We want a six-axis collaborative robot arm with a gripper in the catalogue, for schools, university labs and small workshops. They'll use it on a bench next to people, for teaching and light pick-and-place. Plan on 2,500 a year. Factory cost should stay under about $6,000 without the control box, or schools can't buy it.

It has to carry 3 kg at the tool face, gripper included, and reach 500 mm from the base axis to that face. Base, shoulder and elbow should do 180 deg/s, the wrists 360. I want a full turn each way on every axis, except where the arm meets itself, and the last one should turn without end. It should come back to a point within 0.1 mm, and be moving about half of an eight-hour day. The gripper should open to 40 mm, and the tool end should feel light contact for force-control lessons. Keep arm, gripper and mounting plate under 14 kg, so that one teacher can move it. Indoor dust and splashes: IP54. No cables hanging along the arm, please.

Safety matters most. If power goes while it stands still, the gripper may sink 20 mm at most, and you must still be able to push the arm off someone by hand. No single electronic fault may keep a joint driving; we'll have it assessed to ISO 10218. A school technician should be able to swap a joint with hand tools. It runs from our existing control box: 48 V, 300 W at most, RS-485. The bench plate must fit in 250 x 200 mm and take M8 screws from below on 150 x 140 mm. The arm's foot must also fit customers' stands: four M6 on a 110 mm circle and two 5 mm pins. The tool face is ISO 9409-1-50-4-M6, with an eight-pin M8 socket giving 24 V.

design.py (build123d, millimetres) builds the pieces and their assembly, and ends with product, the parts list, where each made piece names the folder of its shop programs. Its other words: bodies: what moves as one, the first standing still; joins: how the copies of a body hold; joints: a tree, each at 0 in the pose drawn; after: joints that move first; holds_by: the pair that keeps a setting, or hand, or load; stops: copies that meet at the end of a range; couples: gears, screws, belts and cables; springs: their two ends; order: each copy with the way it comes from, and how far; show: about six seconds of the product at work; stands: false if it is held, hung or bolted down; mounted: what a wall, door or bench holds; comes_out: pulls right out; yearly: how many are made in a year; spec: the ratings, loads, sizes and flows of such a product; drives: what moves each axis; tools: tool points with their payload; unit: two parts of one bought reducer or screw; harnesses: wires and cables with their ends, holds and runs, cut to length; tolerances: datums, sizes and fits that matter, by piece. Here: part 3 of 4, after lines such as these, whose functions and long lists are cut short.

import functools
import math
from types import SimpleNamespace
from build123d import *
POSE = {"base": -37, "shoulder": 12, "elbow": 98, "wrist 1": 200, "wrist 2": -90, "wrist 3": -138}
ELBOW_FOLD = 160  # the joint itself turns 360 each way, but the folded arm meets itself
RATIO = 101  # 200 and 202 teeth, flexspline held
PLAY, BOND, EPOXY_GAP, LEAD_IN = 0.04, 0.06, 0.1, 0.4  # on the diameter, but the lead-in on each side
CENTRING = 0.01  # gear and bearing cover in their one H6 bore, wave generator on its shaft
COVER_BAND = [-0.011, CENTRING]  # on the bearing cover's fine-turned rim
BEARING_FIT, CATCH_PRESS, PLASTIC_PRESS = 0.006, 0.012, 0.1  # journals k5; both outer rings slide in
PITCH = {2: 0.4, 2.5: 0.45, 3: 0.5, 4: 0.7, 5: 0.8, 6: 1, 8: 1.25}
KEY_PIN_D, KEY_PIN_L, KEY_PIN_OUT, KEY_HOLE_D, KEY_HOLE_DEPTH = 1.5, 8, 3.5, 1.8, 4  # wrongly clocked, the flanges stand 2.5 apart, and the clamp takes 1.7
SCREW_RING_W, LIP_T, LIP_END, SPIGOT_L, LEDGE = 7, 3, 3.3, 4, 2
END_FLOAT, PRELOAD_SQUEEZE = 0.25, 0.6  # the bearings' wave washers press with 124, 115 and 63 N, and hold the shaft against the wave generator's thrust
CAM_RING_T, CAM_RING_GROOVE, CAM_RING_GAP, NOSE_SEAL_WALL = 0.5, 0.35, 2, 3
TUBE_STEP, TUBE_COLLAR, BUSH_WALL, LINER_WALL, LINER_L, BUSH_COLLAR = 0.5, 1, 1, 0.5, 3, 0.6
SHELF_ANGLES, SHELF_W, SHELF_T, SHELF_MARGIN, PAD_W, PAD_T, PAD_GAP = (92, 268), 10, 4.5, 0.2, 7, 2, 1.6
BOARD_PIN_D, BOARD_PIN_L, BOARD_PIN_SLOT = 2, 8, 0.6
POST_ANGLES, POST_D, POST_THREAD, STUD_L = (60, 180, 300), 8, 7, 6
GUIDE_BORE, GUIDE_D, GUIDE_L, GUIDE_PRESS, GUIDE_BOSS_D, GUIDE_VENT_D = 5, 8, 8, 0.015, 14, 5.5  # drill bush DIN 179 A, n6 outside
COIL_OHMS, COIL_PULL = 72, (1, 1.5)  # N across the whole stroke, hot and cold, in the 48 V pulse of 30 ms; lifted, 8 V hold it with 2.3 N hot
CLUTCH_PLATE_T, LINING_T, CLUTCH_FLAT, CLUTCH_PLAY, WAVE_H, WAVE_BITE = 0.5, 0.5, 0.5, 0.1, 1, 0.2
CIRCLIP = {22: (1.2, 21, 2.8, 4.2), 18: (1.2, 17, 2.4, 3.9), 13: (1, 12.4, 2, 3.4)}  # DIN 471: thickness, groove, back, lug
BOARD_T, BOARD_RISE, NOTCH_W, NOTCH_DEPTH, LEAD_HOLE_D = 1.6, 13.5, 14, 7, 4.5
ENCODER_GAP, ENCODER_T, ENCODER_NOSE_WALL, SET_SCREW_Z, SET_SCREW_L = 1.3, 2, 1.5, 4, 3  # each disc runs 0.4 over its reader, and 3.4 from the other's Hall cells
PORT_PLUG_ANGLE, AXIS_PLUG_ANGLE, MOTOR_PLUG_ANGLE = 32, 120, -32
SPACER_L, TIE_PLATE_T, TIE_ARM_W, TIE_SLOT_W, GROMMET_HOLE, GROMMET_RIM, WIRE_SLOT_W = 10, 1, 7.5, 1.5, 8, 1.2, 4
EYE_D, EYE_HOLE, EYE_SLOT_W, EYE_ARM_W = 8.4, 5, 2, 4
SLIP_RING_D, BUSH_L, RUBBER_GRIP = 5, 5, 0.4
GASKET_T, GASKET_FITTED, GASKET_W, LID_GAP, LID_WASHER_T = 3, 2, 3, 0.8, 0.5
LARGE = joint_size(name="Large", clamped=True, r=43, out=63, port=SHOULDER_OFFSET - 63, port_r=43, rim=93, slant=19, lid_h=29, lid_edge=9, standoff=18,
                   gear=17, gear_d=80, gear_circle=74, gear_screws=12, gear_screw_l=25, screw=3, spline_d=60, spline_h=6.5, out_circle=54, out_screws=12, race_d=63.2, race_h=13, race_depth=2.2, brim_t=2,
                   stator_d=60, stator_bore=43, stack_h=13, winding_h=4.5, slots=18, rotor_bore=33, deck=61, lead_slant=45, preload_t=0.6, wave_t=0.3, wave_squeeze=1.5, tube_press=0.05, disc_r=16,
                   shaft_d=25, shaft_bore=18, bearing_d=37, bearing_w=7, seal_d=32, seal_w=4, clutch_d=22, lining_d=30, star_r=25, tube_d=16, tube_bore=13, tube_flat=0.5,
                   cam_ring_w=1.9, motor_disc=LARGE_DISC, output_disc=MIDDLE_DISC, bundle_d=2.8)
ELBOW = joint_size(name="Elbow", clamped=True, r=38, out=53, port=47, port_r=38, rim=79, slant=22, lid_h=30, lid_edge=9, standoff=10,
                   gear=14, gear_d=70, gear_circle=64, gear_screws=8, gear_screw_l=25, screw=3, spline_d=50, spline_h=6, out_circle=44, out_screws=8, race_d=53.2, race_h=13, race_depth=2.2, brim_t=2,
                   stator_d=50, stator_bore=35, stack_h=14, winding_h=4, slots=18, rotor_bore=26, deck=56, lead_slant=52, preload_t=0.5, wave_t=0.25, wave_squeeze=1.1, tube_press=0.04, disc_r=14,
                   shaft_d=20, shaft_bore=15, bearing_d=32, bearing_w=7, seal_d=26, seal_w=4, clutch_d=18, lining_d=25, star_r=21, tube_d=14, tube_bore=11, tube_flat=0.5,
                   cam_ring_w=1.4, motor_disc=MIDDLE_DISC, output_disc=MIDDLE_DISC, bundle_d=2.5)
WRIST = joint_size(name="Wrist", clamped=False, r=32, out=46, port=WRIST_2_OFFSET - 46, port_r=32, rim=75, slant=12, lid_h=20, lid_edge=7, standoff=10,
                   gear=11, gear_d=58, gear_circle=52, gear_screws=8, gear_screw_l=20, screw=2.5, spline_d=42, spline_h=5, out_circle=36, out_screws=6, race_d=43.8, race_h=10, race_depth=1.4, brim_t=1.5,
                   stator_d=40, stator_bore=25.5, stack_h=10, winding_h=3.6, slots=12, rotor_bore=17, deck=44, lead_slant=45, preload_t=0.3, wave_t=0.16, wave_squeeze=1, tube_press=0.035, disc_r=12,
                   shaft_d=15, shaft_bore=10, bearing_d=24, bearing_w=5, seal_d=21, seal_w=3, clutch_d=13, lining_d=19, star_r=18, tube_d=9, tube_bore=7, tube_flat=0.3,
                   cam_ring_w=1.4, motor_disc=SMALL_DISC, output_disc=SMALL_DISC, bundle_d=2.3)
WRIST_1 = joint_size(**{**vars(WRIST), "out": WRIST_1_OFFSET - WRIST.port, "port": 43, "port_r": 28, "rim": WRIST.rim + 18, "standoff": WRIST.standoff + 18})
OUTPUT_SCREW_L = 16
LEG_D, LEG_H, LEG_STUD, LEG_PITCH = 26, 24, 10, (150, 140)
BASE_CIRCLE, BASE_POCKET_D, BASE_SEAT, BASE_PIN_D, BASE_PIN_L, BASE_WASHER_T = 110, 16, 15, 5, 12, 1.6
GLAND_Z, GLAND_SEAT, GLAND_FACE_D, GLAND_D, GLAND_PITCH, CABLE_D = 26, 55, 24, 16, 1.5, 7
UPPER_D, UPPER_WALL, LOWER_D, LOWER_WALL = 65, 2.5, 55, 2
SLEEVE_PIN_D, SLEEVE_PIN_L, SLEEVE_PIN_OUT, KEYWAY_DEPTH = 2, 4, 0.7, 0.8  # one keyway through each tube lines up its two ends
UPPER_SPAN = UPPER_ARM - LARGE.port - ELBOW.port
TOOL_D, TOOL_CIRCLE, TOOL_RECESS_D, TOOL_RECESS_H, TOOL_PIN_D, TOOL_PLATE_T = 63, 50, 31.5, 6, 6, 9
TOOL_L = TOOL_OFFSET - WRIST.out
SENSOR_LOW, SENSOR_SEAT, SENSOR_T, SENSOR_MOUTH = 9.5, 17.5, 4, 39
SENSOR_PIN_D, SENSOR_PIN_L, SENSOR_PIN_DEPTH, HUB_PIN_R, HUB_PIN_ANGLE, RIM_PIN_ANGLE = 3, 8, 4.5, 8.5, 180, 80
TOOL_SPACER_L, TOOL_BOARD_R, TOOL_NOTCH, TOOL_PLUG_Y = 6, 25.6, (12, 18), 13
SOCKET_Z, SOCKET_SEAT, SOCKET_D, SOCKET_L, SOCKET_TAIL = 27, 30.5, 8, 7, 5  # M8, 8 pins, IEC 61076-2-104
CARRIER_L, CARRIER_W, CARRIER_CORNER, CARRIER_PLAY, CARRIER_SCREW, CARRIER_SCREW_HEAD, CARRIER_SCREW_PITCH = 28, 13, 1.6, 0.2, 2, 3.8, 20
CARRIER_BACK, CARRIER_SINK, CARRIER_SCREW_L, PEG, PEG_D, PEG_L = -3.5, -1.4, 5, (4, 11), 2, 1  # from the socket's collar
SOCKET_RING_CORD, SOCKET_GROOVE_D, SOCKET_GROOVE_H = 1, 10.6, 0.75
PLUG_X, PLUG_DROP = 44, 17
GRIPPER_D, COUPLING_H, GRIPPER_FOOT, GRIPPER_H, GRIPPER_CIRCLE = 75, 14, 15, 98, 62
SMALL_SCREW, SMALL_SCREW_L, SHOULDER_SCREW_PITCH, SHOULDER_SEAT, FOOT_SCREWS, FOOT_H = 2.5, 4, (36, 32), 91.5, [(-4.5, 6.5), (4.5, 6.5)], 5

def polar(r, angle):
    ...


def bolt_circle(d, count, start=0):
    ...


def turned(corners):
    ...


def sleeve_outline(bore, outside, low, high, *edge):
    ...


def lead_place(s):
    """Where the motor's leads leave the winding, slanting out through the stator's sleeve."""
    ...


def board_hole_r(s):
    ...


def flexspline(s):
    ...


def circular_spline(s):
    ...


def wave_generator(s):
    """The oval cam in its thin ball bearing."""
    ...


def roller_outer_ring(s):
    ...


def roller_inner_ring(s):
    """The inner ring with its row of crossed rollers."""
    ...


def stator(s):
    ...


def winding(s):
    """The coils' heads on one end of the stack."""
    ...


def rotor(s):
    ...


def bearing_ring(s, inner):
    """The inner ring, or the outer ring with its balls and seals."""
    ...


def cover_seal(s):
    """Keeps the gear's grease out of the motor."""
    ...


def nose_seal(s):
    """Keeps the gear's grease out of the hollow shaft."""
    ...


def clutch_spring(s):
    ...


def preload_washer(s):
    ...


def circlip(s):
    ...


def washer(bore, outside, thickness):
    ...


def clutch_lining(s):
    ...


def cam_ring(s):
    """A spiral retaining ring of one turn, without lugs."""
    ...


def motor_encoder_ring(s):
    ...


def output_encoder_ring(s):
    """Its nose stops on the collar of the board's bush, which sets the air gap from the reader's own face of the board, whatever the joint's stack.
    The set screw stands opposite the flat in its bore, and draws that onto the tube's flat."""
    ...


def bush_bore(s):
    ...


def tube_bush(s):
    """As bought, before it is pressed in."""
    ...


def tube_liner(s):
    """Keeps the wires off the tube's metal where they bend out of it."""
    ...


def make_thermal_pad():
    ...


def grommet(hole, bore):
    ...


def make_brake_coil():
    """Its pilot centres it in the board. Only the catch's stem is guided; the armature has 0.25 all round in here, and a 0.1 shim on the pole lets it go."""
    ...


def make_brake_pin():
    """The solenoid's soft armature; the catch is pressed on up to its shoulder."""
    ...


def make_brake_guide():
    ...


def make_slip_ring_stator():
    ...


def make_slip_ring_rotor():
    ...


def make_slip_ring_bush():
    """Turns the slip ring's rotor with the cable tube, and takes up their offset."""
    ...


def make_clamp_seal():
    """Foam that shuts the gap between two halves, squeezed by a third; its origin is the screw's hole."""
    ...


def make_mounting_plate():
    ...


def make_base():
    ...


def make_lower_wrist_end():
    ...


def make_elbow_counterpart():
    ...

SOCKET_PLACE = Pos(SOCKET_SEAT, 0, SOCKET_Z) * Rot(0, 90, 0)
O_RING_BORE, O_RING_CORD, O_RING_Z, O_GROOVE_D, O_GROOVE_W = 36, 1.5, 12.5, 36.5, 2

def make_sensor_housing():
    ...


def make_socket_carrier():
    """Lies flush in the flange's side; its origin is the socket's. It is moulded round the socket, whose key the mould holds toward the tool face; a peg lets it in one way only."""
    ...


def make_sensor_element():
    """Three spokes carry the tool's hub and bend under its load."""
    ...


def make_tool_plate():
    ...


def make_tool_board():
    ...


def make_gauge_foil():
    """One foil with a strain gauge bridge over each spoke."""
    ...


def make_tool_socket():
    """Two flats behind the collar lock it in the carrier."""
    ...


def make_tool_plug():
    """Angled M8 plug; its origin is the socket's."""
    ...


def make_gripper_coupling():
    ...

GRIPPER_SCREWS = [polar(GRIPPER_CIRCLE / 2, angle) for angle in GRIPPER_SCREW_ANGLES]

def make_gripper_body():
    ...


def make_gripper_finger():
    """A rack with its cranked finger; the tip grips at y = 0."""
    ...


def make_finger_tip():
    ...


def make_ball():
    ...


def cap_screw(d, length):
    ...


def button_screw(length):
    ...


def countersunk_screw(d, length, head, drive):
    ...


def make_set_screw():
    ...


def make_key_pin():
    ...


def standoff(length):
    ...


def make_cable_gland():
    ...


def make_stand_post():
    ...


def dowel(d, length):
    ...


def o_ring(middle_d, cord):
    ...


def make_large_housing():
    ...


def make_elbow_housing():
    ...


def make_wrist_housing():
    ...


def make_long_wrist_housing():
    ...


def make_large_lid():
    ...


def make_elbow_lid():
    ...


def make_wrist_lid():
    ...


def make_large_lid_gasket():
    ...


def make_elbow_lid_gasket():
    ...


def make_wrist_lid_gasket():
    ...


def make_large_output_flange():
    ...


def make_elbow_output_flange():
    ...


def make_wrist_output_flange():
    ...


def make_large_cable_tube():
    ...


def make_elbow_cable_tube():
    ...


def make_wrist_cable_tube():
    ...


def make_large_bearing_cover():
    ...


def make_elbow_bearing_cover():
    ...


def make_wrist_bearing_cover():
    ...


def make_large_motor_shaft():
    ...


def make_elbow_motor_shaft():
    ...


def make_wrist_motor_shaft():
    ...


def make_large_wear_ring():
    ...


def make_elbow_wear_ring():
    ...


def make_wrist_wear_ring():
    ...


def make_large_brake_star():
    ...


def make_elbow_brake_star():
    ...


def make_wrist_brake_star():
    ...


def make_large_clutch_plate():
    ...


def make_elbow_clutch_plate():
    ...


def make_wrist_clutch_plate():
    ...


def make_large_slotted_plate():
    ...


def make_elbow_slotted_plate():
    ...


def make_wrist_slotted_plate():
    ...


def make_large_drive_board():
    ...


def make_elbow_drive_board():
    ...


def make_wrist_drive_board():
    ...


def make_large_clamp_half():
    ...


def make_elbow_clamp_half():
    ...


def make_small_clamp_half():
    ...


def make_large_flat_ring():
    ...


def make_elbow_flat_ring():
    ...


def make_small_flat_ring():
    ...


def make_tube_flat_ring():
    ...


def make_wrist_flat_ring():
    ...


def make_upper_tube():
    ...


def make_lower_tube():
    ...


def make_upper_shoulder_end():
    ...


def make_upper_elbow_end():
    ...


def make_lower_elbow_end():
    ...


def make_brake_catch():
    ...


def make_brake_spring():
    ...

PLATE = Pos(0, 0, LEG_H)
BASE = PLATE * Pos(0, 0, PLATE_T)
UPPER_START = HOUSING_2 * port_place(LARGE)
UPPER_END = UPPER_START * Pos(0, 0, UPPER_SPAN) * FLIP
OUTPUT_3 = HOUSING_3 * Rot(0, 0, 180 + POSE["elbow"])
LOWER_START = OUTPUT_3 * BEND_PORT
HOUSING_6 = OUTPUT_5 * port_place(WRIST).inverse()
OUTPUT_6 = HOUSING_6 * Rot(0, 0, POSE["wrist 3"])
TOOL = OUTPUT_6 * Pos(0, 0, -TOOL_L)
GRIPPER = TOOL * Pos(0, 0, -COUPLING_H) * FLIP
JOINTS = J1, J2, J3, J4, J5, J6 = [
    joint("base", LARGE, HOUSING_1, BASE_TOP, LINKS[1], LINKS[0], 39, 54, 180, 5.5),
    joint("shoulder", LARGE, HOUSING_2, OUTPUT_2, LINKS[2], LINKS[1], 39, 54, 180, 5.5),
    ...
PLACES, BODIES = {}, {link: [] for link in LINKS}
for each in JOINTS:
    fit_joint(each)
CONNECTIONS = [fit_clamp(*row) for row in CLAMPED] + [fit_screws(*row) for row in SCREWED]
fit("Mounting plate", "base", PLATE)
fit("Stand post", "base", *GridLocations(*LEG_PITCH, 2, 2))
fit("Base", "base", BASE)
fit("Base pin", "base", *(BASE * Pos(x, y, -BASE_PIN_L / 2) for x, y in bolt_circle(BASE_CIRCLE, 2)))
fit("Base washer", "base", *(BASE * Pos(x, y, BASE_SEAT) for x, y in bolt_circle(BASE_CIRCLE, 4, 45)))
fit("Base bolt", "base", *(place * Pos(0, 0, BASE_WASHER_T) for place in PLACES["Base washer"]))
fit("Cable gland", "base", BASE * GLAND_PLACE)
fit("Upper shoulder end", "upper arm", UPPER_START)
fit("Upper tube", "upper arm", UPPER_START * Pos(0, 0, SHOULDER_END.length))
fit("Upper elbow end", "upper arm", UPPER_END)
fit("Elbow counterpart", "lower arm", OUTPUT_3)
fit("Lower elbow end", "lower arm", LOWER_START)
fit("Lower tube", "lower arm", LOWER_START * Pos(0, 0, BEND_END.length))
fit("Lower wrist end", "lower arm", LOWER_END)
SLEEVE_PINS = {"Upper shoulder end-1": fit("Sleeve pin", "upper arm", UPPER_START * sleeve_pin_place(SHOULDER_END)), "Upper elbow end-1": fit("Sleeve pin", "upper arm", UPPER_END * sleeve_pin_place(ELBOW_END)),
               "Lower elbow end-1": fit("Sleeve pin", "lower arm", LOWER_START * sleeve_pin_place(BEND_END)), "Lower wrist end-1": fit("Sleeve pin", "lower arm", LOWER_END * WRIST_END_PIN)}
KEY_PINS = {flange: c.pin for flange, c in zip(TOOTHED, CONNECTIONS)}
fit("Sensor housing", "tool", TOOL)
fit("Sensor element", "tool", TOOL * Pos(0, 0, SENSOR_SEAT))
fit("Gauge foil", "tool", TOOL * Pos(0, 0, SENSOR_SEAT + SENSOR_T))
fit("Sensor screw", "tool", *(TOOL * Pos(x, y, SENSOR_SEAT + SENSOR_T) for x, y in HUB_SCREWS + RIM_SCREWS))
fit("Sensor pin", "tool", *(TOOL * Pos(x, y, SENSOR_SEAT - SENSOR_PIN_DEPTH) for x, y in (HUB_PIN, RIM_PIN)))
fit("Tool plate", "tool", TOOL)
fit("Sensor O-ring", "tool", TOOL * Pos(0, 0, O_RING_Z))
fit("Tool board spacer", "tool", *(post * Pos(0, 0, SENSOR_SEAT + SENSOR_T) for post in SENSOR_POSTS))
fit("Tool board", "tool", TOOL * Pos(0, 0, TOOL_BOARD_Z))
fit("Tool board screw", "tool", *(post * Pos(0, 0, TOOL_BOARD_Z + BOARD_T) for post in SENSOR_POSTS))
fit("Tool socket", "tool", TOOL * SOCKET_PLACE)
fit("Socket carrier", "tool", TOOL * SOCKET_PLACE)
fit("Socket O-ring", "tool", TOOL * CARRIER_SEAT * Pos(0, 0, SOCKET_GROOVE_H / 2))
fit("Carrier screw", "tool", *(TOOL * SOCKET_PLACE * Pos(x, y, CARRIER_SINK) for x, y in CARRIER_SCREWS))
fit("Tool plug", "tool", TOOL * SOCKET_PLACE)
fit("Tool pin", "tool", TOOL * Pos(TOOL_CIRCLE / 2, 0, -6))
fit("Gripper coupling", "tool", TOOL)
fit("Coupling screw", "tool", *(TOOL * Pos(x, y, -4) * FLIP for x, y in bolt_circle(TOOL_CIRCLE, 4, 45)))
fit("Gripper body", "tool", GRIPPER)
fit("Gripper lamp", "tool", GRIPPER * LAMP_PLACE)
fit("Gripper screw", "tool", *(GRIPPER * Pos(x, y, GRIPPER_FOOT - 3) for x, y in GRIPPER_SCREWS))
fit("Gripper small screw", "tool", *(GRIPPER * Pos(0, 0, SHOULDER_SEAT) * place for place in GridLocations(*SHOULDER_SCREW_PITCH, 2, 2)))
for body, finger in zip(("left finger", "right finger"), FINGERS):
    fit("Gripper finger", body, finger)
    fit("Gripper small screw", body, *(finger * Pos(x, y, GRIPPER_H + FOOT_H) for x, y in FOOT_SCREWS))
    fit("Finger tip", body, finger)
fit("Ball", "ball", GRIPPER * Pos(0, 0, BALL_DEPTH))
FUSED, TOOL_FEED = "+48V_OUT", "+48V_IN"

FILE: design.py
FREE_LENGTHS = {**{f"{j.name} motor": [75 if j.size.clamped else 65] for j in JOINTS},
                "base cable": [53, 32, 50, 195], "shoulder bus": [50, 160, 34], "upper arm bus": [34, 108, 71, 108, 30], "elbow bus": [42, 335, 27], "wrist 1 bus": [37, 122, 27], "wrist 2 bus": [37, 122, 27],
                "slip ring stator leads": [20], "slip ring rotor leads": [112], "tool socket leads": [37], "gauge leads": [37], "gripper lead": [68]}


def point(place, *xyz):
    return [round(v, 3) for v in (place * Pos(*xyz)).position]


def way(place, *xyz):
    return [round(v, 6) for v in (place * Pos(*xyz)).position - place.position]


def one(j, role):
    return j.parts[role][0]


def place_of(copy):
    piece, _, number = copy.rpartition("-")
    return PLACES[piece][int(number) - 1]


def arch(s):
    """Height at which wires pass over the plugs."""
    return s.board_top + (23 if s is LARGE else 21)


def socket(j, ref, **later):
    return {"board": one(j, "drive board"), "ref": ref, "fitted_in_place": True, "keyed": "label", **later}


def grommet_hold(j, role, **later):
    place = place_of(one(j, role))
    return {"by": one(j, role), "at": point(place, 0, 0, TIE_PLATE_T / 2), "along": way(place, 0, 0, 1), **later}


def down_the_axis(j):
    """From the board, through the grommet and the cable tube."""
    s = j.size
    return ["axis", 0, point(j.place, *polar(s.plug_r / 2, AXIS_PLUG_ANGLE), arch(s) + 2), "grommet", 0, point(j.place, 0, 0, s.deck), point(j.place, 0, 0, s.flange_top)]


def in_at_the_port(j, eye="eye"):
    """From the side port, clear of the brake's star, through the board's notch and the grommet over it, toward the socket."""
    s = j.size
    return [point(j.place, s.post_r + 3, 0, min(s.out + 8, s.board_low - 4)), point(j.place, s.post_r, 0, s.board_top), eye, 0, point(j.place, s.post_r - 3, 5, arch(s))]


def bus(start, end, gauge, amps, plus="+48V"):
    """Two pairs, power and RS-485, each twisted up to its plugs."""
    colours = [(plus, f"{gauge} red", amps), ("GND", f"{gauge} black", amps), ("BUS_A", "AWG26 white", 0.05), ("BUS_B", "AWG26 black", 0.05)]
    return {"cover": "twisted", "wires": [[net, f"{start}.{pin}", f"{end}.{pin}", f"{wire} flex PTFE, twisted pair", current] for pin, (net, wire, current) in enumerate(colours, 1)]}


def harness(name, after, ends, runs, holds=None, cover=None, **conductors):
    """Each 0 in a run stands for the next of its free lengths."""
    lengths = iter(FREE_LENGTHS[name])
    return {"name": name, "after": after, "ends": ends, "holds": holds or {}, "runs": [{"via": [next(lengths) if item == 0 else item for item in run], **({"cover": cover} if cover else {})} for run in runs], **conductors}


def joint_harness(j, onward, connection, gauge, amps, *between):
    joined = connection.screws[-1]
    return harness(f"{j.name} bus", j.parts["lid standoff"][-1], {"axis": socket(j, "J2"), "port": socket(onward, "J1", after=joined)}, [[*down_the_axis(j), *between, *in_at_the_port(onward), "port"]],
                   {"grommet": grommet_hold(j, "grommet"), "eye": grommet_hold(onward, "port grommet", after=joined)},
                   **bus("axis", "port", gauge, amps, "+48V" if j.size is LARGE else f"{FUSED}>+48V"))

def motor_harness(j):
    s = j.size
    notch = s.board_r - NOTCH_DEPTH / 2
    leads = lead(one(j, "winding"), j.place * lead_place(s), (0, 0, 0), (0, 0, 1), (0, 1, 0), 1.2)
    run = ["motor", 0, point(j.place, notch, -4.5, s.board_top), point(j.place, notch - 2, -7, arch(s) - 1), "board"]
    gauge = "AWG20" if s is LARGE else "AWG24"
    return harness(f"{j.name} motor", j.parts["lid standoff"][-1], {"motor": leads, "board": socket(j, "J3")}, [run],
                   wires=[[f"PHASE_{phase}", f"motor.{pin}", f"board.{pin}", f"{gauge} {colour} PTFE", j.amps] for pin, (phase, colour) in enumerate(zip("UVW", ("yellow", "green", "blue")), 1)])


def lead(copy, place, at, out, row, pitch=1):
    return {"on": copy, "by": "lead", "at": point(place, *at), "out": way(place, *out), "row": way(place, *row), "pitch": pitch}


TOOL_NETS = [("TOOL_A", "white", 0.05), ("TOOL_B", "brown", 0.05), ("IN_1", "green", 0.01), ("IN_0", "yellow", 0.01), ("+24V", "grey", 0.6), ("OUT_1", "pink", 0.3), ("OUT_0", "blue", 0.3), ("GND", "red", 0.6)]
GAUGE_NETS = ["GAUGE_FEED", *(f"GAUGE_{k}" for k in range(1, 7)), "GND"]
HARNESSES = [
    *(motor_harness(j) for j in JOINTS),
    harness("base cable", "Cable gland-1",
            {"box": {"by": "open", "at": point(BASE, 0, GLAND_SEAT + 60, GLAND_Z), "out": [0, -1, 0]}, "cores": {"by": "strip", "at": point(BASE, 0, 30, GLAND_Z), "along": [0, -1, 0]}, "axis": socket(J1, "J2", after=CONNECTIONS[0].screws[-1])},
            [["box", 0, "gland", 0, "cores"], [*down_the_axis(J1), point(BASE, 0, 6, GLAND_Z + 14), "cores"]],
            {"gland": {"by": "Cable gland-1", "at": point(BASE, 0, GLAND_SEAT + 7, GLAND_Z), "along": [0, 1, 0]}, "grommet": grommet_hold(J1, "grommet", after=CONNECTIONS[0].screws[-1])},
            **bus("cores", "axis", "AWG20", 6), cables=[{"kind": "4x0.5 screened robot cable, two twisted pairs", "d": CABLE_D, "from": "box", "to": "cores",
                     "cores": [["+48V", "1", "1", "red", 6], ["GND", "2", "2", "black", 6], ["BUS_A", "3", "3", "white 0.14 mm2", 0.05], ["BUS_B", "4", "4", "black 0.14 mm2", 0.05]]}]),
    joint_harness(J2, J1, CONNECTIONS[1], "AWG20", 5),
    harness("upper arm bus", "@upper elbow end-1", {"shoulder": socket(J2, "J1", after=CONNECTIONS[2].screws[-1]), "elbow": socket(J3, "J1", after=CONNECTIONS[3].screws[-1])},
            [["shoulder", *in_at_the_port(J2, "shoulder eye")[::-1], 0, point(UPPER_START, 0, 0, 0), "first tape", 0, "second tape", 0, point(UPPER_END, 0, 0, 0), *in_at_the_port(J3, "elbow eye"), "elbow"]],
            {**{name: {"by": "tape", "on": "Upper tube-1", "at": point(UPPER_START, 0, UPPER_D / 2 - UPPER_WALL - 1.5, UPPER_SPAN / 2 + z), "along": way(UPPER_START, 0, 0, 1)} for name, z in (("first tape", -33), ("second tape", 37))},
             **{f"{j.name} eye": grommet_hold(j, "port grommet", after=c.screws[-1]) for j, c in ((J2, CONNECTIONS[2]), (J3, CONNECTIONS[3]))}},
            **bus("shoulder", "elbow", "AWG20", 3.5)),
    joint_harness(J3, J4, CONNECTIONS[6], "AWG22", 2.5, point(OUTPUT_3, 14, 0, -28), point(LOWER_START, 0, 0, 0)),
    joint_harness(J4, J5, CONNECTIONS[7], "AWG24", 1.8),
    joint_harness(J5, J6, CONNECTIONS[8], "AWG24", 1.1),
    harness("slip ring stator leads", "Slip ring stator-1", {"ring": lead("Slip ring stator-1", HOUSING_6, (*polar(4.5, AXIS_PLUG_ANGLE), WRIST.plate_low + 10), (*polar(1, AXIS_PLUG_ANGLE), 0), (*polar(1, AXIS_PLUG_ANGLE + 90), 0)), "axis": socket(J6, "J2")},
            [["ring", 0, "axis"]], **bus("ring", "axis", "AWG26", 0.4, f"+48V>{FUSED}")),
    harness("slip ring rotor leads", "Slip ring stator-1", {"ring": lead("Slip ring rotor-1", OUTPUT_6, (0, 0, WRIST.plate_low - 7), (0, 0, -1), (0, 1, 0)), "tool": {"board": "Tool board-1", "ref": "J1", "fitted_in_place": True}},
            [["ring", 0, "tool"]], **bus("ring", "tool", "AWG26", 0.4, f"+48V>{TOOL_FEED}")),
    harness("tool socket leads", "Carrier screw-2", {"socket": lead("Tool socket-1", TOOL * SOCKET_PLACE, (0, 0, -SOCKET_TAIL), (0, 0, -1), (0, 1, 0), 0.8), "board": {"board": "Tool board-1", "ref": "J2", "fitted_in_place": True, "keyed": "coloured wires"}},
            [["socket", 0, point(TOOL, 17, -4, SOCKET_Z + 5), point(TOOL, 8, -10, TOOL_L - 6.5), "board"]],
            wires=[[net, f"socket.{pin}", f"board.{pin}", f"AWG28 {colour} PTFE", amps] for pin, (net, colour, amps) in enumerate(TOOL_NETS, 1)]),
    harness("gauge leads", "Carrier screw-2", {"foil": lead("Gauge foil-1", TOOL, (17, 0, SENSOR_SEAT + SENSOR_T + 0.3), (0, 0, 1), (1, 0, 0), 0.5), "board": {"board": "Tool board-1", "ref": "J3", "keyed": "white wires"}},
            [["foil", 0, point(TOOL, 16, 5, SOCKET_Z + 3), point(TOOL, 8, 10, TOOL_L - 6.5), "board"]],
            wires=[[net, f"foil.{pin}", f"board.{pin}", "AWG30 white PTFE", 0.02] for pin, net in enumerate(GAUGE_NETS, 1)]),
    harness("gripper lead", "Tool plug-1", {"plug": {"on": "Tool socket-1", "drawn": "Tool plug-1", "by": "M8 8", "at": point(TOOL, PLUG_X, 0, SOCKET_Z - PLUG_DROP), "out": way(TOOL, 0, 0, -1)},
                                           "coupling": {"on": "Gripper coupling-1", "by": "mould", "at": point(TOOL, *polar(GRIPPER_D / 2, -75), -8), "out": way(TOOL, *polar(1, -15), 0)}},
            [["plug", 0, point(TOOL, *polar(PLUG_X, -30), -9), "coupling"]],
            cables=[{"kind": "4x0.14 cable", "d": 3.6, "from": "plug", "to": "coupling", "cores": [[TOOL_NETS[pin - 1][0], str(pin), str(pin), *TOOL_NETS[pin - 1][1:]] for pin in (1, 2, 5, 8)]}]),
]


# ==== Order of assembly
def every(piece):
    return [f"{piece}-{k + 1}" for k in range(len(PLACES[piece]))]


def put(copies, place=None, side=1, travel=130):
    return {"put": copies, **({"from": way(place, 0, 0, side), "travel": travel} if place is not None else {})}


def screw_in(copies, travel=40):
    return put(copies, place_of(copies[0]), 1, travel)


def group(name, *steps):
    return {"group": name, "steps": list(steps)}


def pins_into(copy):
    return [put([pin], place_of(pin), side, 12) for pins, side in ((KEY_PINS, -1), (SLEEVE_PINS, 1)) for pin in pins.get(copy, ())]


def tube_order(name, tube, *ends):
    return [*(group(end.lower(), put([end]), *pins_into(end)) for end in ends), group(name, put([tube]), *(put([f"@{end.lower()}"], place_of(end), -1) for end in ends))]


def joint_order(j):
    p = j.parts
    front, rear = (lambda copies: put(copies, j.place, -1)), (lambda copies: put(copies, j.place))
    bearings = [list(rings) for rings in zip(p["bearing inner ring"], p["bearing outer ring"])]
    plates, linings = ([[copy] for copy in p[role]] for role in ("clutch plate", "friction washer"))
    centre = [p["slip ring bush"], p["slotted plate"], p["slip ring grommet"], p["slip ring stator"] + p["slip ring rotor"]] if j is J6 else [p["slotted plate"], p["grommet"]]
    return [
        group(f"{j.name} shaft", put(p["motor shaft"]), rear(p["rotor"]), front(bearings[0]), rear(bearings[1])),
        group(f"{j.name} cover", put(p["bearing cover"]), front(p["lip seal"])),
        group(f"{j.name} flange", put(p["output flange"]), *pins_into(one(j, "output flange")), rear(p["nose seal"]), front(p["cable tube"]), front(p["tube liner"])),
        group(f"{j.name} armature", put(p["brake pin"]), front(p["brake catch"])),
        group(f"{j.name} board", put(p["drive board"]), rear(p["tube bush"]), rear(p["brake coil"]), front(p["brake spring"]), front([f"@{j.name} armature"])),
        group(f"{j.name} lid", put(p["lid"]), front(p["lid gasket"])),
        group(f"{j.name} joint", put(p["housing"]), rear(p["brake guide"]), rear(p["board pin"]), front(p["stator"] + p["winding"]), front(p["preload washer"]), front([f"@{j.name} shaft"]), front([f"@{j.name} cover"]),
              front([one(j, role) for role in GEAR_PARTS]), front(p["gear screw"]), front(p["cam ring"]), front(p["wear ring"]), front([f"@{j.name} flange"]), front(p["output screw"]),
              *map(rear, (plates[0], linings[0], p["brake star"], linings[1], plates[1], p["clutch spring"], plates[2], p["circlip"], p["motor encoder ring"])), screw_in(p["motor encoder screw"], 60),
              *map(rear, (p["thermal pad"], [f"@{j.name} board"], p["output encoder ring"])), screw_in(p["output encoder screw"], 60),
              *map(rear, (p["board spacer"], *centre, p["port grommet"], p["lid standoff"]))),
    ]


def connect(k, what, side):
    c = CONNECTIONS[k]
    halves = []
    for half, seal in zip(c.halves, c.seals):
        halves += [group(half.lower(), put([half]), put([seal], place_of(seal), -1, 10)), put([f"@{half.lower()}"], place_of(seal), 1, 60)]
    return [put([what], c.place, side, 30), *halves, *(screw_in([screw], 25) for screw in c.screws), {"put": c.ring, "in_place": "opened"}]  # the ring is whole, and is stretched over


GEAR_PARTS = ("flexspline", "roller outer ring", "roller inner ring", "circular spline", "wave generator")
ORDER = [
    *(step for j in JOINTS for step in joint_order(j)),
    *tube_order("upper tube", "Upper tube-1", "Upper shoulder end-1", "Upper elbow end-1"),
    *tube_order("lower tube", "Lower tube-1", "Lower elbow end-1", "Lower wrist end-1"),
    group("sensor", put(["Sensor element-1"]), put(["Gauge foil-1"], TOOL)),
    group("tool plate", put(["Tool plate-1"]), put(["Sensor pin-1"], TOOL), {"put": ["Sensor O-ring-1"], "in_place": "opened"}),  # stretched into its groove
    group("socket", put(["Tool socket-1"]), put(["Socket carrier-1"], TOOL * SOCKET_PLACE, -1, 20), put(["Socket O-ring-1"], TOOL * SOCKET_PLACE, -1, 20)),
    group("tool flange", put(["Sensor housing-1"]), put(["Sensor pin-2"], TOOL), put(["@sensor"], TOOL), put(["@tool plate"], TOOL, -1), screw_in(every("Sensor screw")), put(every("Tool board spacer"), TOOL),
          put(["Tool board-1"], TOOL), screw_in(every("Tool board screw")), put(["@socket"], TOOL * SOCKET_PLACE, 1, 40), screw_in(every("Carrier screw"))),
    put(["Mounting plate-1"]), put(every("Stand post"), PLATE, -1), put(every("Base pin"), BASE), put(["Base-1"], BASE), put(every("Base washer"), BASE), screw_in(every("Base bolt"), 100), screw_in(["Cable gland-1"]),
    *connect(0, "@base joint", 1), *connect(1, "@shoulder joint", 1), *connect(2, "@upper tube", 1), *connect(3, "@elbow joint", -1), *connect(4, "Elbow counterpart-1", -1),
    *connect(5, "@lower tube", 1), *connect(6, "@wrist 1 joint", -1), *connect(7, "@wrist 2 joint", -1), *connect(8, "@wrist 3 joint", -1), *connect(9, "@tool flange", -1),
    *(step for j in JOINTS for step in (put([f"@{j.name} lid"], j.place, 1, 50), put(j.parts["lid washer"], j.place, 1, 40), screw_in(j.parts["lid screw"]))),
    group("coupling", put(["Gripper coupling-1"]), put(["Tool pin-1"], TOOL)), put(["@coupling"], TOOL, -1, 30), screw_in(every("Coupling screw")),
    put(["Gripper body-1", "Gripper lamp-1", *every("Gripper finger"), *every("Finger tip"), *every("Gripper small screw")], GRIPPER, 1, 30),
    *({"put": [screw], "path": [way(GRIPPER, 0, 0, 30), way(GRIPPER, x, y, 0)]} for screw, (x, y) in zip(every("Gripper screw"), GRIPPER_SCREWS)), screw_in(["Tool plug-1"]),
    put(["Ball-1"], GRIPPER, 1, 40),
]


# ==== Pieces
def made(name, material, finish, **more):
    return {name: {"folder": name.lower().replace(" ", "_"), "material": material, "finish": finish, **more}}


def bought(name, what, material=None, finish=None, grams=None, **more):
    return {name: {"bought": what, **{key: value for key, value in (("material", material), ("finish", finish), ("grams", grams)) if value}, **more}}


def thread(d, start, end, male=False, pitch=None):
    return {"male": male, "d": d, "pitch": pitch or PITCH[d], "from": list(start), "to": list(end)}


def bought_standoff(name, length):
    return bought(name, f"male-female hexagon standoff M3 x {length} + {STUD_L}, 5.5 across flats, nickel-plated brass", "brass", "nickel",
                  threads=[thread(3, (0, 0, 0), (0, 0, -STUD_L), True), thread(3, (0, 0, length), (0, 0, max(length - 7, 1)))])


GREY, BLUE, BRIGHT = "#85878a paint", "#8fbbdc plastic", "aluminium"
GRIPPER_UNIT = "electric parallel gripper, servo actuator with rack and pinion, stroke 50, 24 V, 130 N (Hand-E)"


def joint_pieces(s, bearing, motor_torque, motor_grams):
    n, gear = s.name, f"strain wave reducer, hat type on crossed rollers, size {s.gear}, {RATIO} to 1"
    motor = f"frameless torque motor {s.stator_d} x {s.stack_h}, 48 V, {motor_torque} N m"
    wave = lambda bore, outside, strip, waves, free: f"wave spring washer {bore} x {outside} x {strip}, {waves} waves, free height {free:g}"
    disc = lambda name, size, bore, hub: bought(name, f"absolute encoder magnet disc {size.d}, nonius tracks of 32 and 31 pole pairs, poles {size.pole} wide, on a {hub}, bore {bore}", "stainless steel 430", "black",
                                                threads=[thread(3, (bore / 2 + SET_SCREW_L, 0, SET_SCREW_Z), (bore / 2, 0, SET_SCREW_Z))])
    flange = ("steel C45", "blackened steel") if s.clamped else ("aluminium 7075-T6", BRIGHT)
    tube = ("aluminium 6061-T6", BRIGHT) if s.clamped else ("stainless steel 304", "steel")  # the wrist's thin wall bears the encoder's set screw
    return {
        **made(f"{n} housing", "aluminium A356", GREY), **made(f"{n} lid", "PC-ABS", BLUE), **made(f"{n} lid gasket", "foam", "black foam"),
        **made(f"{n} output flange", *flange), **made(f"{n} cable tube", *tube), **made(f"{n} bearing cover", "aluminium 6061-T6", BRIGHT),
        **made(f"{n} motor shaft", "steel C45", "blackened steel"), **made(f"{n} wear ring", "PTFE", "light grey plastic"), **made(f"{n} brake star", "steel C45", "blackened steel"),
        **made(f"{n} clutch plate", "stainless steel 304", "steel"), **made(f"{n} slotted plate", "aluminium 5052-H32", BRIGHT), **made(f"{n} drive board", "FR4", "green"),
        **bought(f"{n} flexspline", gear, "alloy steel", "steel"), **bought(f"{n} circular spline", gear, "ductile iron", "grey steel"), **bought(f"{n} wave generator", gear, "alloy steel", "bright steel"),
        **bought(f"{n} roller outer ring", gear, "bearing steel", "bright steel"),
        **bought(f"{n} roller inner ring", gear, "bearing steel", "bright steel", threads=[thread(s.screw, (x, y, s.spline_top), (x, y, s.spline_top + 7)) for x, y in bolt_circle(s.out_circle, s.out_screws)]),
        **bought(f"{n} stator", f"{motor}, stator", "electrical steel", "grey steel", motor_grams[0]), **bought(f"{n} winding", f"{motor}, stator", "copper", "copper", motor_grams[1] / 2),
        **bought(f"{n} rotor", f"{motor}, magnet rotor", "steel", "nickel", motor_grams[2]),
        **bought(f"{n} bearing inner ring", f"BEARING {bearing}"), **bought(f"{n} bearing outer ring", f"BEARING {bearing}"),
        **bought(f"{n} lip seal", f"shaft seal {s.shaft_d} x {s.seal_d} x {s.seal_w}, NBR", "rubber NBR", "black rubber"),
        **bought(f"{n} nose seal", f"shaft seal {s.clutch_d} x {s.nose_seal_d} x {s.seal_w}, NBR", "rubber NBR", "black rubber"),
        **bought(f"{n} preload washer", wave(s.bearing_d - 4, s.bearing_d - 0.3, s.preload_t, 4, s.preload_t + END_FLOAT + PRELOAD_SQUEEZE), "spring steel", "blackened steel", flexible=True),
        **bought(f"{n} clutch spring", wave(s.clutch_d + 0.2, s.lining_d, s.wave_t, 3, WAVE_H + s.wave_squeeze), "spring steel", "blackened steel", flexible=True),
        **bought(f"{n} circlip", f"shaft circlip DIN 471 {s.clutch_d} x {CIRCLIP[s.clutch_d][0]}", "spring steel", "blackened steel", flexible=True),
        **bought(f"{n} cam ring", f"spiral retaining ring, single turn, for a shaft of {s.clutch_d}, {CAM_RING_T} thick", "spring steel", "blackened steel", flexible=True),
        **bought(f"{n} friction washer", f"friction lining washer {s.clutch_d + 0.2} x {s.lining_d} x {LINING_T}, resin bonded, friction 0.4 dry", "phenolic laminate", "brown plastic"),
        **disc(f"{n} motor encoder ring", s.motor_disc, s.clutch_d, "steel hub"), **disc(f"{n} output encoder ring", s.output_disc, s.tube_d, "steel hub with a nose and a flat"),
        **bought(f"{n} tube bush", f"flanged plain bush {s.tube_d} x {2 * board_hole_r(s):g} x {BOARD_T + LEAD_IN:g} for sheet, plastic, bore {bush_bore(s) - PLASTIC_PRESS:g} once pressed in", "acetal (POM)", "dark grey plastic"),
        **bought(f"{n} tube liner", f"nylon cable bushing for a hole of {s.tube_bore}", "PA6", "white plastic"),
        **bought(f"{n} grommet", f"slit rubber grommet for a hole of {GROMMET_HOLE}, bore {s.bundle_d}", "rubber", "black rubber"),
        **bought(f"{n} port grommet", f"slit rubber grommet for a hole of {EYE_HOLE}, bore {s.bundle_d}", "rubber", "black rubber"),
        **bought(f"{n} gear screw", f"ISO4762 M{s.screw}x{s.gear_screw_l}"), **bought(f"{n} output screw", f"ISO4762 M{s.screw}x{OUTPUT_SCREW_L}"),
        **bought_standoff(f"{n} lid standoff", s.standoff),
    }


SOLENOID = f"tubular solenoid actuator with board pins, {COIL_OHMS} ohm, 48 V 32 W at 6% duty, 12 V 2 W without end, stroke 3.5"
SLIP_RING = "capsule slip ring, 4 ways, 48 V 2 A"
PIECES = {
    **made("Mounting plate", "aluminium 6061-T6", BRIGHT), **made("Base", "aluminium A356", BRIGHT),
    **joint_pieces(LARGE, 6805, 0.65, (88, 78, 56)), **joint_pieces(ELBOW, 6804, 0.42, (69, 43, 49)), **joint_pieces(WRIST, 6802, 0.125, (40, 30, 27)),
    **made("Long wrist housing", "aluminium A356", GREY), **made("Elbow counterpart", "aluminium A356", GREY),
    **{k: v for name in ("Upper tube", "Upper shoulder end", "Upper elbow end", "Lower tube", "Lower elbow end", "Lower wrist end", "Sensor housing") for k, v in made(name, "aluminium 6061-T6", BRIGHT).items()},
    **made("Sensor element", "aluminium 7075-T6", BRIGHT), **made("Tool plate", "aluminium 7075-T6", BRIGHT),
    **{k: v for size in ("Large", "Elbow", "Small") for k, v in made(f"{size} clamp half", "alloy steel 42CrMo4", "blackened steel").items()},
    **{k: v for size in ("Large", "Elbow", "Small", "Tube", "Wrist") for k, v in made(f"{size} flat ring", "rubber NBR", "black rubber").items()},
    **made("Clamp seal", "foam", "black foam"), **made("Brake catch", "stainless steel 420", "steel"), **made("Brake spring", "stainless steel 304", "steel"), **made("Tool board", "FR4", "green"),
    **bought("Brake coil", SOLENOID, "steel", "zinc steel", 6), **bought("Brake pin", SOLENOID, "stainless steel 430", "steel"),
    **bought("Brake guide", f"drill bush DIN 179 A {GUIDE_BORE} x {GUIDE_D} x {GUIDE_L}, hardened and ground", "hardened steel", "bright steel"),
    **bought("Slip ring stator", SLIP_RING, "PBT", "black plastic", 2), **bought("Slip ring rotor", SLIP_RING, "PBT", "black plastic", 1),
    **bought("Slip ring grommet", f"rubber grommet for a hole of {GROMMET_HOLE}, bore {SLIP_RING_D - RUBBER_GRIP}", "rubber", "black rubber"),
    **bought("Slip ring bush", f"rubber bush {SLIP_RING_D - RUBBER_GRIP / 2} x {WRIST.tube_bore + RUBBER_GRIP} x {BUSH_L}", "rubber NBR", "black rubber"),
    **bought("Lid washer", f"sealing washer 3 x 6 x {LID_WASHER_T}, nylon", "PA6", "black plastic"), **bought("Base washer", "ISO7089 M6"),
    **bought_standoff("Board spacer", SPACER_L), **bought_standoff("Long wrist lid standoff", WRIST_1.standoff), **bought_standoff("Tool board spacer", TOOL_SPACER_L),
    **bought("Thermal pad", f"thermal gap pad {SHELF_W} x {PAD_W} x {PAD_T}, soft silicone, 5 W/mK", "silicone", "light grey rubber"),
    **bought("Key pin", f"slotted spring pin ISO 8752 {KEY_PIN_D} x {KEY_PIN_L}, heavy duty, 1.58 kN", "spring steel", "blackened steel", flexible=True),
    **bought("Board pin", f"ISO2338 {BOARD_PIN_D}x{BOARD_PIN_L}"), **bought("Sleeve pin", f"ISO2338 {SLEEVE_PIN_D}x{SLEEVE_PIN_L}"), **bought("Sensor pin", f"ISO2338 {SENSOR_PIN_D}x{SENSOR_PIN_L}"),
    **bought("Motor encoder screw", f"ISO4026 M3x{SET_SCREW_L}"), **bought("Output encoder screw", f"ISO4026 M3x{SET_SCREW_L}"),
    **bought("Lid screw", "ISO7380 M3x8 A2 nylon patch", finish="bright steel"), **bought("Tool board screw", "ISO7380 M3x6"), **bought("Clamp screw", "ISO4762 M3x12"), **bought("Sensor screw", "ISO4762 M3x8"),
    **bought("Radial screw", "countersunk screw ISO 14581 M3x8, T10, pre-coated", "steel", "steel", threads=[thread(3, (0, 0, -1.3), (0, 0, -8), True)]),
    **bought("Base bolt", "ISO4762 M6x25"), **bought("Coupling screw", "ISO4762 M6x12"), **bought("Gripper screw", "ISO4762 M5x20 A2", finish="bright steel"),
    **bought("Base pin", f"ISO2338 {BASE_PIN_D}x{BASE_PIN_L}"), **bought("Tool pin", f"ISO2338 {TOOL_PIN_D}x12"), **bought("Sensor O-ring", f"ORING {O_RING_BORE}x{O_RING_CORD}"),
    **bought("Stand post", f"spacer post {LEG_D} x {LEG_H} M8 male-female, black", "aluminium", "black paint", threads=[thread(8, (0, 0, 0), (0, 0, 14)), thread(8, (0, 0, LEG_H), (0, 0, LEG_H + LEG_STUD), True)]),
    **bought("Cable gland", "brass cable gland M16 x 1.5 for screened cable", "brass", "nickel", 22, threads=[thread(GLAND_D, (0, 0, 0), (0, 0, -8), True, GLAND_PITCH)]),
    **bought("Gauge foil", "strain gauge foil, six half bridges, with leads", "polyimide", "#c8801e plastic", 0.2),
    **bought("Tool socket", "M8 connector for moulding in, 8 pins, with leads", "brass", "nickel", 4, threads=[thread(SOCKET_D, (0, 0, 2), (0, 0, SOCKET_L), True, 1)]),
    **made("Socket carrier", "PBT-GF30", "dark grey plastic"), **bought("Socket O-ring", f"ORING {SOCKET_D}x{SOCKET_RING_CORD}"),
    **bought("Carrier screw", f"countersunk screw ISO 14581 M{CARRIER_SCREW}x{CARRIER_SCREW_L}, T6, pre-coated to lock and seal", "steel", "steel", threads=[thread(CARRIER_SCREW, (0, 0, -1), (0, 0, -CARRIER_SCREW_L), True)]),
    **bought("Tool plug", "M8 angled plug, 8 pins, moulded, with coupling nut", "TPU", "black plastic", 5, threads=[thread(SOCKET_D, (0, 0, 2.2), (0, 0, SOCKET_L), pitch=1)]),
    **bought("Gripper coupling", "gripper coupling ISO 9409-1-50-4-M6 with contacts and lead", "aluminium", "black paint", 130, threads=[thread(5, (x, y, -COUPLING_H), (x, y, 10 - COUPLING_H)) for x, y in GRIPPER_SCREWS]),
    **bought("Gripper body", GRIPPER_UNIT, "aluminium", "black paint", 820), **bought("Gripper finger", GRIPPER_UNIT, "aluminium", "dark grey paint", 40),
    **bought("Finger tip", GRIPPER_UNIT, "rubber NBR", "black rubber", 2), **bought("Gripper lamp", GRIPPER_UNIT, "PC", "#4a4aff plastic", 0.1),
    **bought("Gripper small screw", GRIPPER_UNIT, "stainless steel 304", "bright steel", 0.4),
    **bought("Ball", "perforated practice golf ball", "PP", "#e0d628 plastic", 5, prop=True),
}


def joint_joins(j):
    """Wave generator, clutch and both encoder discs come off with a key and pliers.
    The brake guide is pressed in with anaerobic retaining compound, which holds it when the warm housing eases its fit."""
    pairs = [("stator", "housing", "glue"), ("rotor", "motor shaft", "glue"), ("lip seal", "bearing cover", "press"), ("nose seal", "output flange", "press"),
             ("wear ring", "housing", "press"), ("cable tube", "output flange", "press"), ("tube liner", "cable tube", "press"), ("tube bush", "drive board", "press"),
             ("brake coil", "drive board", "solder"), ("brake catch", "brake pin", "press"), ("brake guide", "housing", "press"), ("lid gasket", "lid", "glue")]
    pairs += [("slip ring stator", "slip ring grommet", "press"), ("slip ring rotor", "slip ring bush", "press"), ("slip ring bush", "cable tube", "press")] if j is J6 else []
    pressed = [[copy, one(j, seat), "press"] for role, seat in (("bearing inner ring", "motor shaft"), ("board pin", "housing")) for copy in j.parts[role]]
    return [[one(j, a), one(j, b), how] for a, b, how in pairs] + pressed  # the wave washer holds the front outer ring on the cover's shoulder


def joint_tolerances(s, *more_housings):
    """The seat that centres gear and bearing cover, and the press fit that drives the output's encoder."""
    band = lambda d, z, size: {"features": [{"at": [-d / 2, 0, z], "size": size}]}
    rim, hub, seat = (s.cover_low + s.seat) / 2, (s.seal_floor - SPIGOT_L) / 2, s.tube_d + TUBE_STEP
    return {**dict.fromkeys((f"{s.name} housing", *more_housings), band(s.gear_d, rim, "H6")), f"{s.name} bearing cover": band(s.gear_d - CENTRING, rim, COVER_BAND),
            f"{s.name} output flange": band(seat, hub, "H7"), f"{s.name} cable tube": band(seat + s.tube_press, hub, "js7")}


def travel(j):
    zero = POSE[j.name] - 180 * (j is J4)
    return {} if j is J6 else {"range": [limit * (ELBOW_FOLD if j is J3 else 360) - zero for limit in (-1, 1)]}


def copies(name, piece):
    return [place * piece for place in PLACES[name]]


if __name__ == "__main__":
    assembly = Compound(children=[
        *copies("Mounting plate", make_mounting_plate()),  # Mounting plate
        *copies("Base", make_base()),  # Base
        *copies("Large housing", make_large_housing()),  # Large housing
        *copies("Large lid", make_large_lid()),  # Large lid
        *copies("Large lid gasket", make_large_lid_gasket()),  # Large lid gasket
        *copies("Large output flange", make_large_output_flange()),  # Large output flange
        *copies("Large cable tube", make_large_cable_tube()),  # Large cable tube
        *copies("Large bearing cover", make_large_bearing_cover()),  # Large bearing cover
        *copies("Large motor shaft", make_large_motor_shaft()),  # Large motor shaft
        *copies("Large wear ring", make_large_wear_ring()),  # Large wear ring
        *copies("Large brake star", make_large_brake_star()),  # Large brake star
        *copies("Large clutch plate", make_large_clutch_plate()),  # Large clutch plate
        *copies("Large slotted plate", make_large_slotted_plate()),  # Large slotted plate
        *copies("Large drive board", make_large_drive_board()),  # Large drive board
        *copies("Large flexspline", flexspline(LARGE)),  # Large flexspline
        *copies("Large circular spline", circular_spline(LARGE)),  # Large circular spline
        *copies("Large wave generator", wave_generator(LARGE)),  # Large wave generator
        *copies("Large roller outer ring", roller_outer_ring(LARGE)),  # Large roller outer ring
        *copies("Large roller inner ring", roller_inner_ring(LARGE)),  # Large roller inner ring
        *copies("Large stator", stator(LARGE)),  # Large stator
        *copies("Large winding", winding(LARGE)),  # Large winding
        *copies("Large rotor", rotor(LARGE)),  # Large rotor
        *copies("Large bearing inner ring", bearing_ring(LARGE, inner=True)),  # Large bearing inner ring
        *copies("Large bearing outer ring", bearing_ring(LARGE, inner=False)),  # Large bearing outer ring
        *copies("Large lip seal", cover_seal(LARGE)),  # Large lip seal
        *copies("Large nose seal", nose_seal(LARGE)),  # Large nose seal
        *copies("Large preload washer", preload_washer(LARGE)),  # Large preload washer
        *copies("Large clutch spring", clutch_spring(LARGE)),  # Large clutch spring
        *copies("Large circlip", circlip(LARGE)),  # Large circlip
        *copies("Large cam ring", cam_ring(LARGE)),  # Large cam ring
        *copies("Large friction washer", clutch_lining(LARGE)),  # Large friction washer
        *copies("Large motor encoder ring", motor_encoder_ring(LARGE)),  # Large motor encoder ring
        *copies("Large output encoder ring", output_encoder_ring(LARGE)),  # Large output encoder ring

        *copies("Large tube bush", tube_bush(LARGE)),  # Large tube bush
        *copies("Large tube liner", tube_liner(LARGE)),  # Large tube liner
        *copies("Large grommet", grommet(GROMMET_HOLE, LARGE.bundle_d)),  # Large grommet
        *copies("Large port grommet", grommet(EYE_HOLE, LARGE.bundle_d)),  # Large port grommet
        *copies("Large gear screw", cap_screw(LARGE.screw, LARGE.gear_screw_l)),  # Large gear screw
        *copies("Large output screw", cap_screw(LARGE.screw, OUTPUT_SCREW_L)),  # Large output screw
        *copies("Large lid standoff", standoff(LARGE.standoff)),  # Large lid standoff
        *copies("Elbow housing", make_elbow_housing()),  # Elbow housing
        *copies("Elbow lid", make_elbow_lid()),  # Elbow lid
        *copies("Elbow lid gasket", make_elbow_lid_gasket()),  # Elbow lid gasket
        *copies("Elbow output flange", make_elbow_output_flange()),  # Elbow output flange
        *copies("Elbow cable tube", make_elbow_cable_tube()),  # Elbow cable tube
        *copies("Elbow bearing cover", make_elbow_bearing_cover()),  # Elbow bearing cover
        *copies("Elbow motor shaft", make_elbow_motor_shaft()),  # Elbow motor shaft
        *copies("Elbow wear ring", make_elbow_wear_ring()),  # Elbow wear ring
        *copies("Elbow brake star", make_elbow_brake_star()),  # Elbow brake star
        *copies("Elbow clutch plate", make_elbow_clutch_plate()),  # Elbow clutch plate
        *copies("Elbow slotted plate", make_elbow_slotted_plate()),  # Elbow slotted plate
        *copies("Elbow drive board", make_elbow_drive_board()),  # Elbow drive board
        *copies("Elbow flexspline", flexspline(ELBOW)),  # Elbow flexspline
        *copies("Elbow circular spline", circular_spline(ELBOW)),  # Elbow circular spline
        *copies("Elbow wave generator", wave_generator(ELBOW)),  # Elbow wave generator
        *copies("Elbow roller outer ring", roller_outer_ring(ELBOW)),  # Elbow roller outer ring
        *copies("Elbow roller inner ring", roller_inner_ring(ELBOW)),  # Elbow roller inner ring
        *copies("Elbow stator", stator(ELBOW)),  # Elbow stator
        *copies("Elbow winding", winding(ELBOW)),  # Elbow winding
        *copies("Elbow rotor", rotor(ELBOW)),  # Elbow rotor
        *copies("Elbow bearing inner ring", bearing_ring(ELBOW, inner=True)),  # Elbow bearing inner ring
        *copies("Elbow bearing outer ring", bearing_ring(ELBOW, inner=False)),  # Elbow bearing outer ring
        *copies("Elbow lip seal", cover_seal(ELBOW)),  # Elbow lip seal
        *copies("Elbow nose seal", nose_seal(ELBOW)),  # Elbow nose seal
        *copies("Elbow preload washer", preload_washer(ELBOW)),  # Elbow preload washer
        *copies("Elbow clutch spring", clutch_spring(ELBOW)),  # Elbow clutch spring
        *copies("Elbow circlip", circlip(ELBOW)),  # Elbow circlip
        *copies("Elbow cam ring", cam_ring(ELBOW)),  # Elbow cam ring
        *copies("Elbow friction washer", clutch_lining(ELBOW)),  # Elbow friction washer
        *copies("Elbow motor encoder ring", motor_encoder_ring(ELBOW)),  # Elbow motor encoder ring
        *copies("Elbow output encoder ring", output_encoder_ring(ELBOW)),  # Elbow output encoder ring
        *copies("Elbow tube bush", tube_bush(ELBOW)),  # Elbow tube bush
        *copies("Elbow tube liner", tube_liner(ELBOW)),  # Elbow tube liner
        *copies("Elbow grommet", grommet(GROMMET_HOLE, ELBOW.bundle_d)),  # Elbow grommet
        *copies("Elbow port grommet", grommet(EYE_HOLE, ELBOW.bundle_d)),  # Elbow port grommet
        *copies("Elbow gear screw", cap_screw(ELBOW.screw, ELBOW.gear_screw_l)),  # Elbow gear screw
        *copies("Elbow output screw", cap_screw(ELBOW.screw, OUTPUT_SCREW_L)),  # Elbow output screw
        *copies("Elbow lid standoff", standoff(ELBOW.standoff)),  # Elbow lid standoff
        *copies("Wrist housing", make_wrist_housing()),  # Wrist housing
        *copies("Wrist lid", make_wrist_lid()),  # Wrist lid
        *copies("Wrist lid gasket", make_wrist_lid_gasket()),  # Wrist lid gasket
        *copies("Wrist output flange", make_wrist_output_flange()),  # Wrist output flange
        *copies("Wrist cable tube", make_wrist_cable_tube()),  # Wrist cable tube
        *copies("Wrist bearing cover", make_wrist_bearing_cover()),  # Wrist bearing cover
        *copies("Wrist motor shaft", make_wrist_motor_shaft()),  # Wrist motor shaft
        *copies("Wrist wear ring", make_wrist_wear_ring()),  # Wrist wear ring
        *copies("Wrist brake star", make_wrist_brake_star()),  # Wrist brake star
        *copies("Wrist clutch plate", make_wrist_clutch_plate()),  # Wrist clutch plate
        *copies("Wrist slotted plate", make_wrist_slotted_plate()),  # Wrist slotted plate
        *copies("Wrist drive board", make_wrist_drive_board()),  # Wrist drive board
        *copies("Wrist flexspline", flexspline(WRIST)),  # Wrist flexspline
        *copies("Wrist circular spline", circular_spline(WRIST)),  # Wrist circular spline
        *copies("Wrist wave generator", wave_generator(WRIST)),  # Wrist wave generator
        *copies("Wrist roller outer ring", roller_outer_ring(WRIST)),  # Wrist roller outer ring
        *copies("Wrist roller inner ring", roller_inner_ring(WRIST)),  # Wrist roller inner ring
        *copies("Wrist stator", stator(WRIST)),  # Wrist stator
        *copies("Wrist winding", winding(WRIST)),  # Wrist winding
        *copies("Wrist rotor", rotor(WRIST)),  # Wrist rotor
        *copies("Wrist bearing inner ring", bearing_ring(WRIST, inner=True)),  # Wrist bearing inner ring
        *copies("Wrist bearing outer ring", bearing_ring(WRIST, inner=False)),  # Wrist bearing outer ring
        *copies("Wrist lip seal", cover_seal(WRIST)),  # Wrist lip seal
        *copies("Wrist nose seal", nose_seal(WRIST)),  # Wrist nose seal
        *copies("Wrist preload washer", preload_washer(WRIST)),  # Wrist preload washer
        *copies("Wrist clutch spring", clutch_spring(WRIST)),  # Wrist clutch spring
        *copies("Wrist circlip", circlip(WRIST)),  # Wrist circlip
        *copies("Wrist cam ring", cam_ring(WRIST)),  # Wrist cam ring
        *copies("Wrist friction washer", clutch_lining(WRIST)),  # Wrist friction washer
        *copies("Wrist motor encoder ring", motor_encoder_ring(WRIST)),  # Wrist motor encoder ring
        *copies("Wrist output encoder ring", output_encoder_ring(WRIST)),  # Wrist output encoder ring
        *copies("Wrist tube bush", tube_bush(WRIST)),  # Wrist tube bush
        *copies("Wrist tube liner", tube_liner(WRIST)),  # Wrist tube liner
        *copies("Wrist grommet", grommet(GROMMET_HOLE, WRIST.bundle_d)),  # Wrist grommet
        *copies("Wrist port grommet", grommet(EYE_HOLE, WRIST.bundle_d)),  # Wrist port grommet
        *copies("Wrist gear screw", cap_screw(WRIST.screw, WRIST.gear_screw_l)),  # Wrist gear screw
        *copies("Wrist output screw", cap_screw(WRIST.screw, OUTPUT_SCREW_L)),  # Wrist output screw
        *copies("Wrist lid standoff", standoff(WRIST.standoff)),  # Wrist lid standoff
        *copies("Long wrist housing", make_long_wrist_housing()),  # Long wrist housing
        *copies("Elbow counterpart", make_elbow_counterpart()),  # Elbow counterpart
        *copies("Upper tube", make_upper_tube()),  # Upper tube
        *copies("Upper shoulder end", make_upper_shoulder_end()),  # Upper shoulder end
        *copies("Upper elbow end", make_upper_elbow_end()),  # Upper elbow end
        *copies("Lower tube", make_lower_tube()),  # Lower tube
        *copies("Lower elbow end", make_lower_elbow_end()),  # Lower elbow end
        *copies("Lower wrist end", make_lower_wrist_end()),  # Lower wrist end
        *copies("Sensor housing", make_sensor_housing()),  # Sensor housing
        *copies("Large clamp half", make_large_clamp_half()),  # Large clamp half
        *copies("Elbow clamp half", make_elbow_clamp_half()),  # Elbow clamp half
        *copies("Small clamp half", make_small_clamp_half()),  # Small clamp half
        *copies("Sensor element", make_sensor_element()),  # Sensor element
        *copies("Tool plate", make_tool_plate()),  # Tool plate
        *copies("Socket carrier", make_socket_carrier()),  # Socket carrier
        *copies("Large flat ring", make_large_flat_ring()),  # Large flat ring
        *copies("Elbow flat ring", make_elbow_flat_ring()),  # Elbow flat ring
        *copies("Small flat ring", make_small_flat_ring()),  # Small flat ring
        *copies("Tube flat ring", make_tube_flat_ring()),  # Tube flat ring
        *copies("Wrist flat ring", make_wrist_flat_ring()),  # Wrist flat ring
        *copies("Clamp seal", make_clamp_seal()),  # Clamp seal
        *copies("Brake catch", make_brake_catch()),  # Brake catch
        *copies("Brake spring", make_brake_spring()),  # Brake spring
        *copies("Tool board", make_tool_board()),  # Tool board
        *copies("Brake coil", make_brake_coil()),  # Brake coil
        *copies("Brake pin", make_brake_pin()),  # Brake pin
        *copies("Brake guide", make_brake_guide()),  # Brake guide
        *copies("Slip ring stator", make_slip_ring_stator()),  # Slip ring stator
        *copies("Slip ring rotor", make_slip_ring_rotor()),  # Slip ring rotor
        *copies("Slip ring grommet", grommet(GROMMET_HOLE, SLIP_RING_D - RUBBER_GRIP)),  # Slip ring grommet
        *copies("Slip ring bush", make_slip_ring_bush()),  # Slip ring bush
        *copies("Lid washer", washer(3, 6, LID_WASHER_T)),  # Lid washer
        *copies("Base washer", washer(6.4, 12, BASE_WASHER_T)),  # Base washer
        *copies("Board spacer", standoff(SPACER_L)),  # Board spacer
        *copies("Long wrist lid standoff", standoff(WRIST_1.standoff)),  # Long wrist lid standoff
        *copies("Tool board spacer", standoff(TOOL_SPACER_L)),  # Tool board spacer
        *copies("Lid screw", button_screw(8)),  # Lid screw
        *copies("Tool board screw", button_screw(6)),  # Tool board screw
        *copies("Clamp screw", cap_screw(3, 12)),  # Clamp screw
        *copies("Sensor screw", cap_screw(3, 8)),  # Sensor screw
        *copies("Radial screw", countersunk_screw(3, 8, 5.5, 2.8)),  # Radial screw
        *copies("Carrier screw", countersunk_screw(CARRIER_SCREW, CARRIER_SCREW_L, CARRIER_SCREW_HEAD, 1.75)),  # Carrier screw
        *copies("Base bolt", cap_screw(6, 25)),  # Base bolt
        *copies("Coupling screw", cap_screw(6, 12)),  # Coupling screw
        *copies("Gripper screw", cap_screw(5, 20)),  # Gripper screw
        *copies("Base pin", dowel(BASE_PIN_D, BASE_PIN_L)),  # Base pin
        *copies("Tool pin", dowel(TOOL_PIN_D, 12)),  # Tool pin
        *copies("Board pin", dowel(BOARD_PIN_D, BOARD_PIN_L)),  # Board pin
        *copies("Sleeve pin", dowel(SLEEVE_PIN_D, SLEEVE_PIN_L)),  # Sleeve pin
        *copies("Sensor pin", dowel(SENSOR_PIN_D, SENSOR_PIN_L)),  # Sensor pin
        *copies("Key pin", make_key_pin()),  # Key pin
        *copies("Motor encoder screw", make_set_screw()),  # Motor encoder screw
        *copies("Output encoder screw", make_set_screw()),  # Output encoder screw
        *copies("Thermal pad", make_thermal_pad()),  # Thermal pad
        *copies("Sensor O-ring", o_ring((O_GROOVE_D + SENSOR_MOUTH) / 2, O_RING_CORD)),  # Sensor O-ring
        *copies("Socket O-ring", o_ring(SOCKET_D + SOCKET_RING_CORD, SOCKET_RING_CORD)),  # Socket O-ring
        *copies("Stand post", make_stand_post()),  # Stand post
        *copies("Cable gland", make_cable_gland()),  # Cable gland
        *copies("Gauge foil", make_gauge_foil()),  # Gauge foil
        *copies("Tool socket", make_tool_socket()),  # Tool socket
        *copies("Tool plug", make_tool_plug()),  # Tool plug
        *copies("Gripper coupling", make_gripper_coupling()),  # Gripper coupling
        *copies("Gripper body", make_gripper_body()),  # Gripper body
        *copies("Gripper finger", make_gripper_finger()),  # Gripper finger
        *copies("Finger tip", make_finger_tip()),  # Finger tip
        *copies("Gripper lamp", turned(sleeve_outline(0, 5, -3, 0.2))),  # Gripper lamp
        *copies("Gripper small screw", cap_screw(SMALL_SCREW, SMALL_SCREW_L)),  # Gripper small screw
        *copies("Ball", make_ball()),  # Ball
    ])

product = {
    "name": "Six-axis collaborative robot arm (UR3e) with parallel gripper",
    "yearly": 2500,
    "pieces": PIECES,
    "bodies": BODIES,
    "joins": [
        *(join for j in JOINTS for join in joint_joins(j)),
        ["Upper shoulder end-1", "Upper tube-1", "glue"], ["Upper elbow end-1", "Upper tube-1", "glue"], ["Lower elbow end-1", "Lower tube-1", "glue"], ["Lower wrist end-1", "Lower tube-1", "glue"],
        *([pin, "Mounting plate-1", "press"] for pin in every("Base pin")), ["Tool pin-1", "Gripper coupling-1", "press"],
        *([pin, copy, "press"] for pins in (KEY_PINS, SLEEVE_PINS) for copy, (pin,) in pins.items()), ["Sensor pin-1", "Tool plate-1", "press"], ["Sensor pin-2", "Sensor housing-1", "press"],
        ["Socket carrier-1", "Tool socket-1", "overmould"], ["Gauge foil-1", "Sensor element-1", "glue"], *([seal, half, "glue"] for c in CONNECTIONS for half, seal in zip(c.halves, c.seals)),
    ],
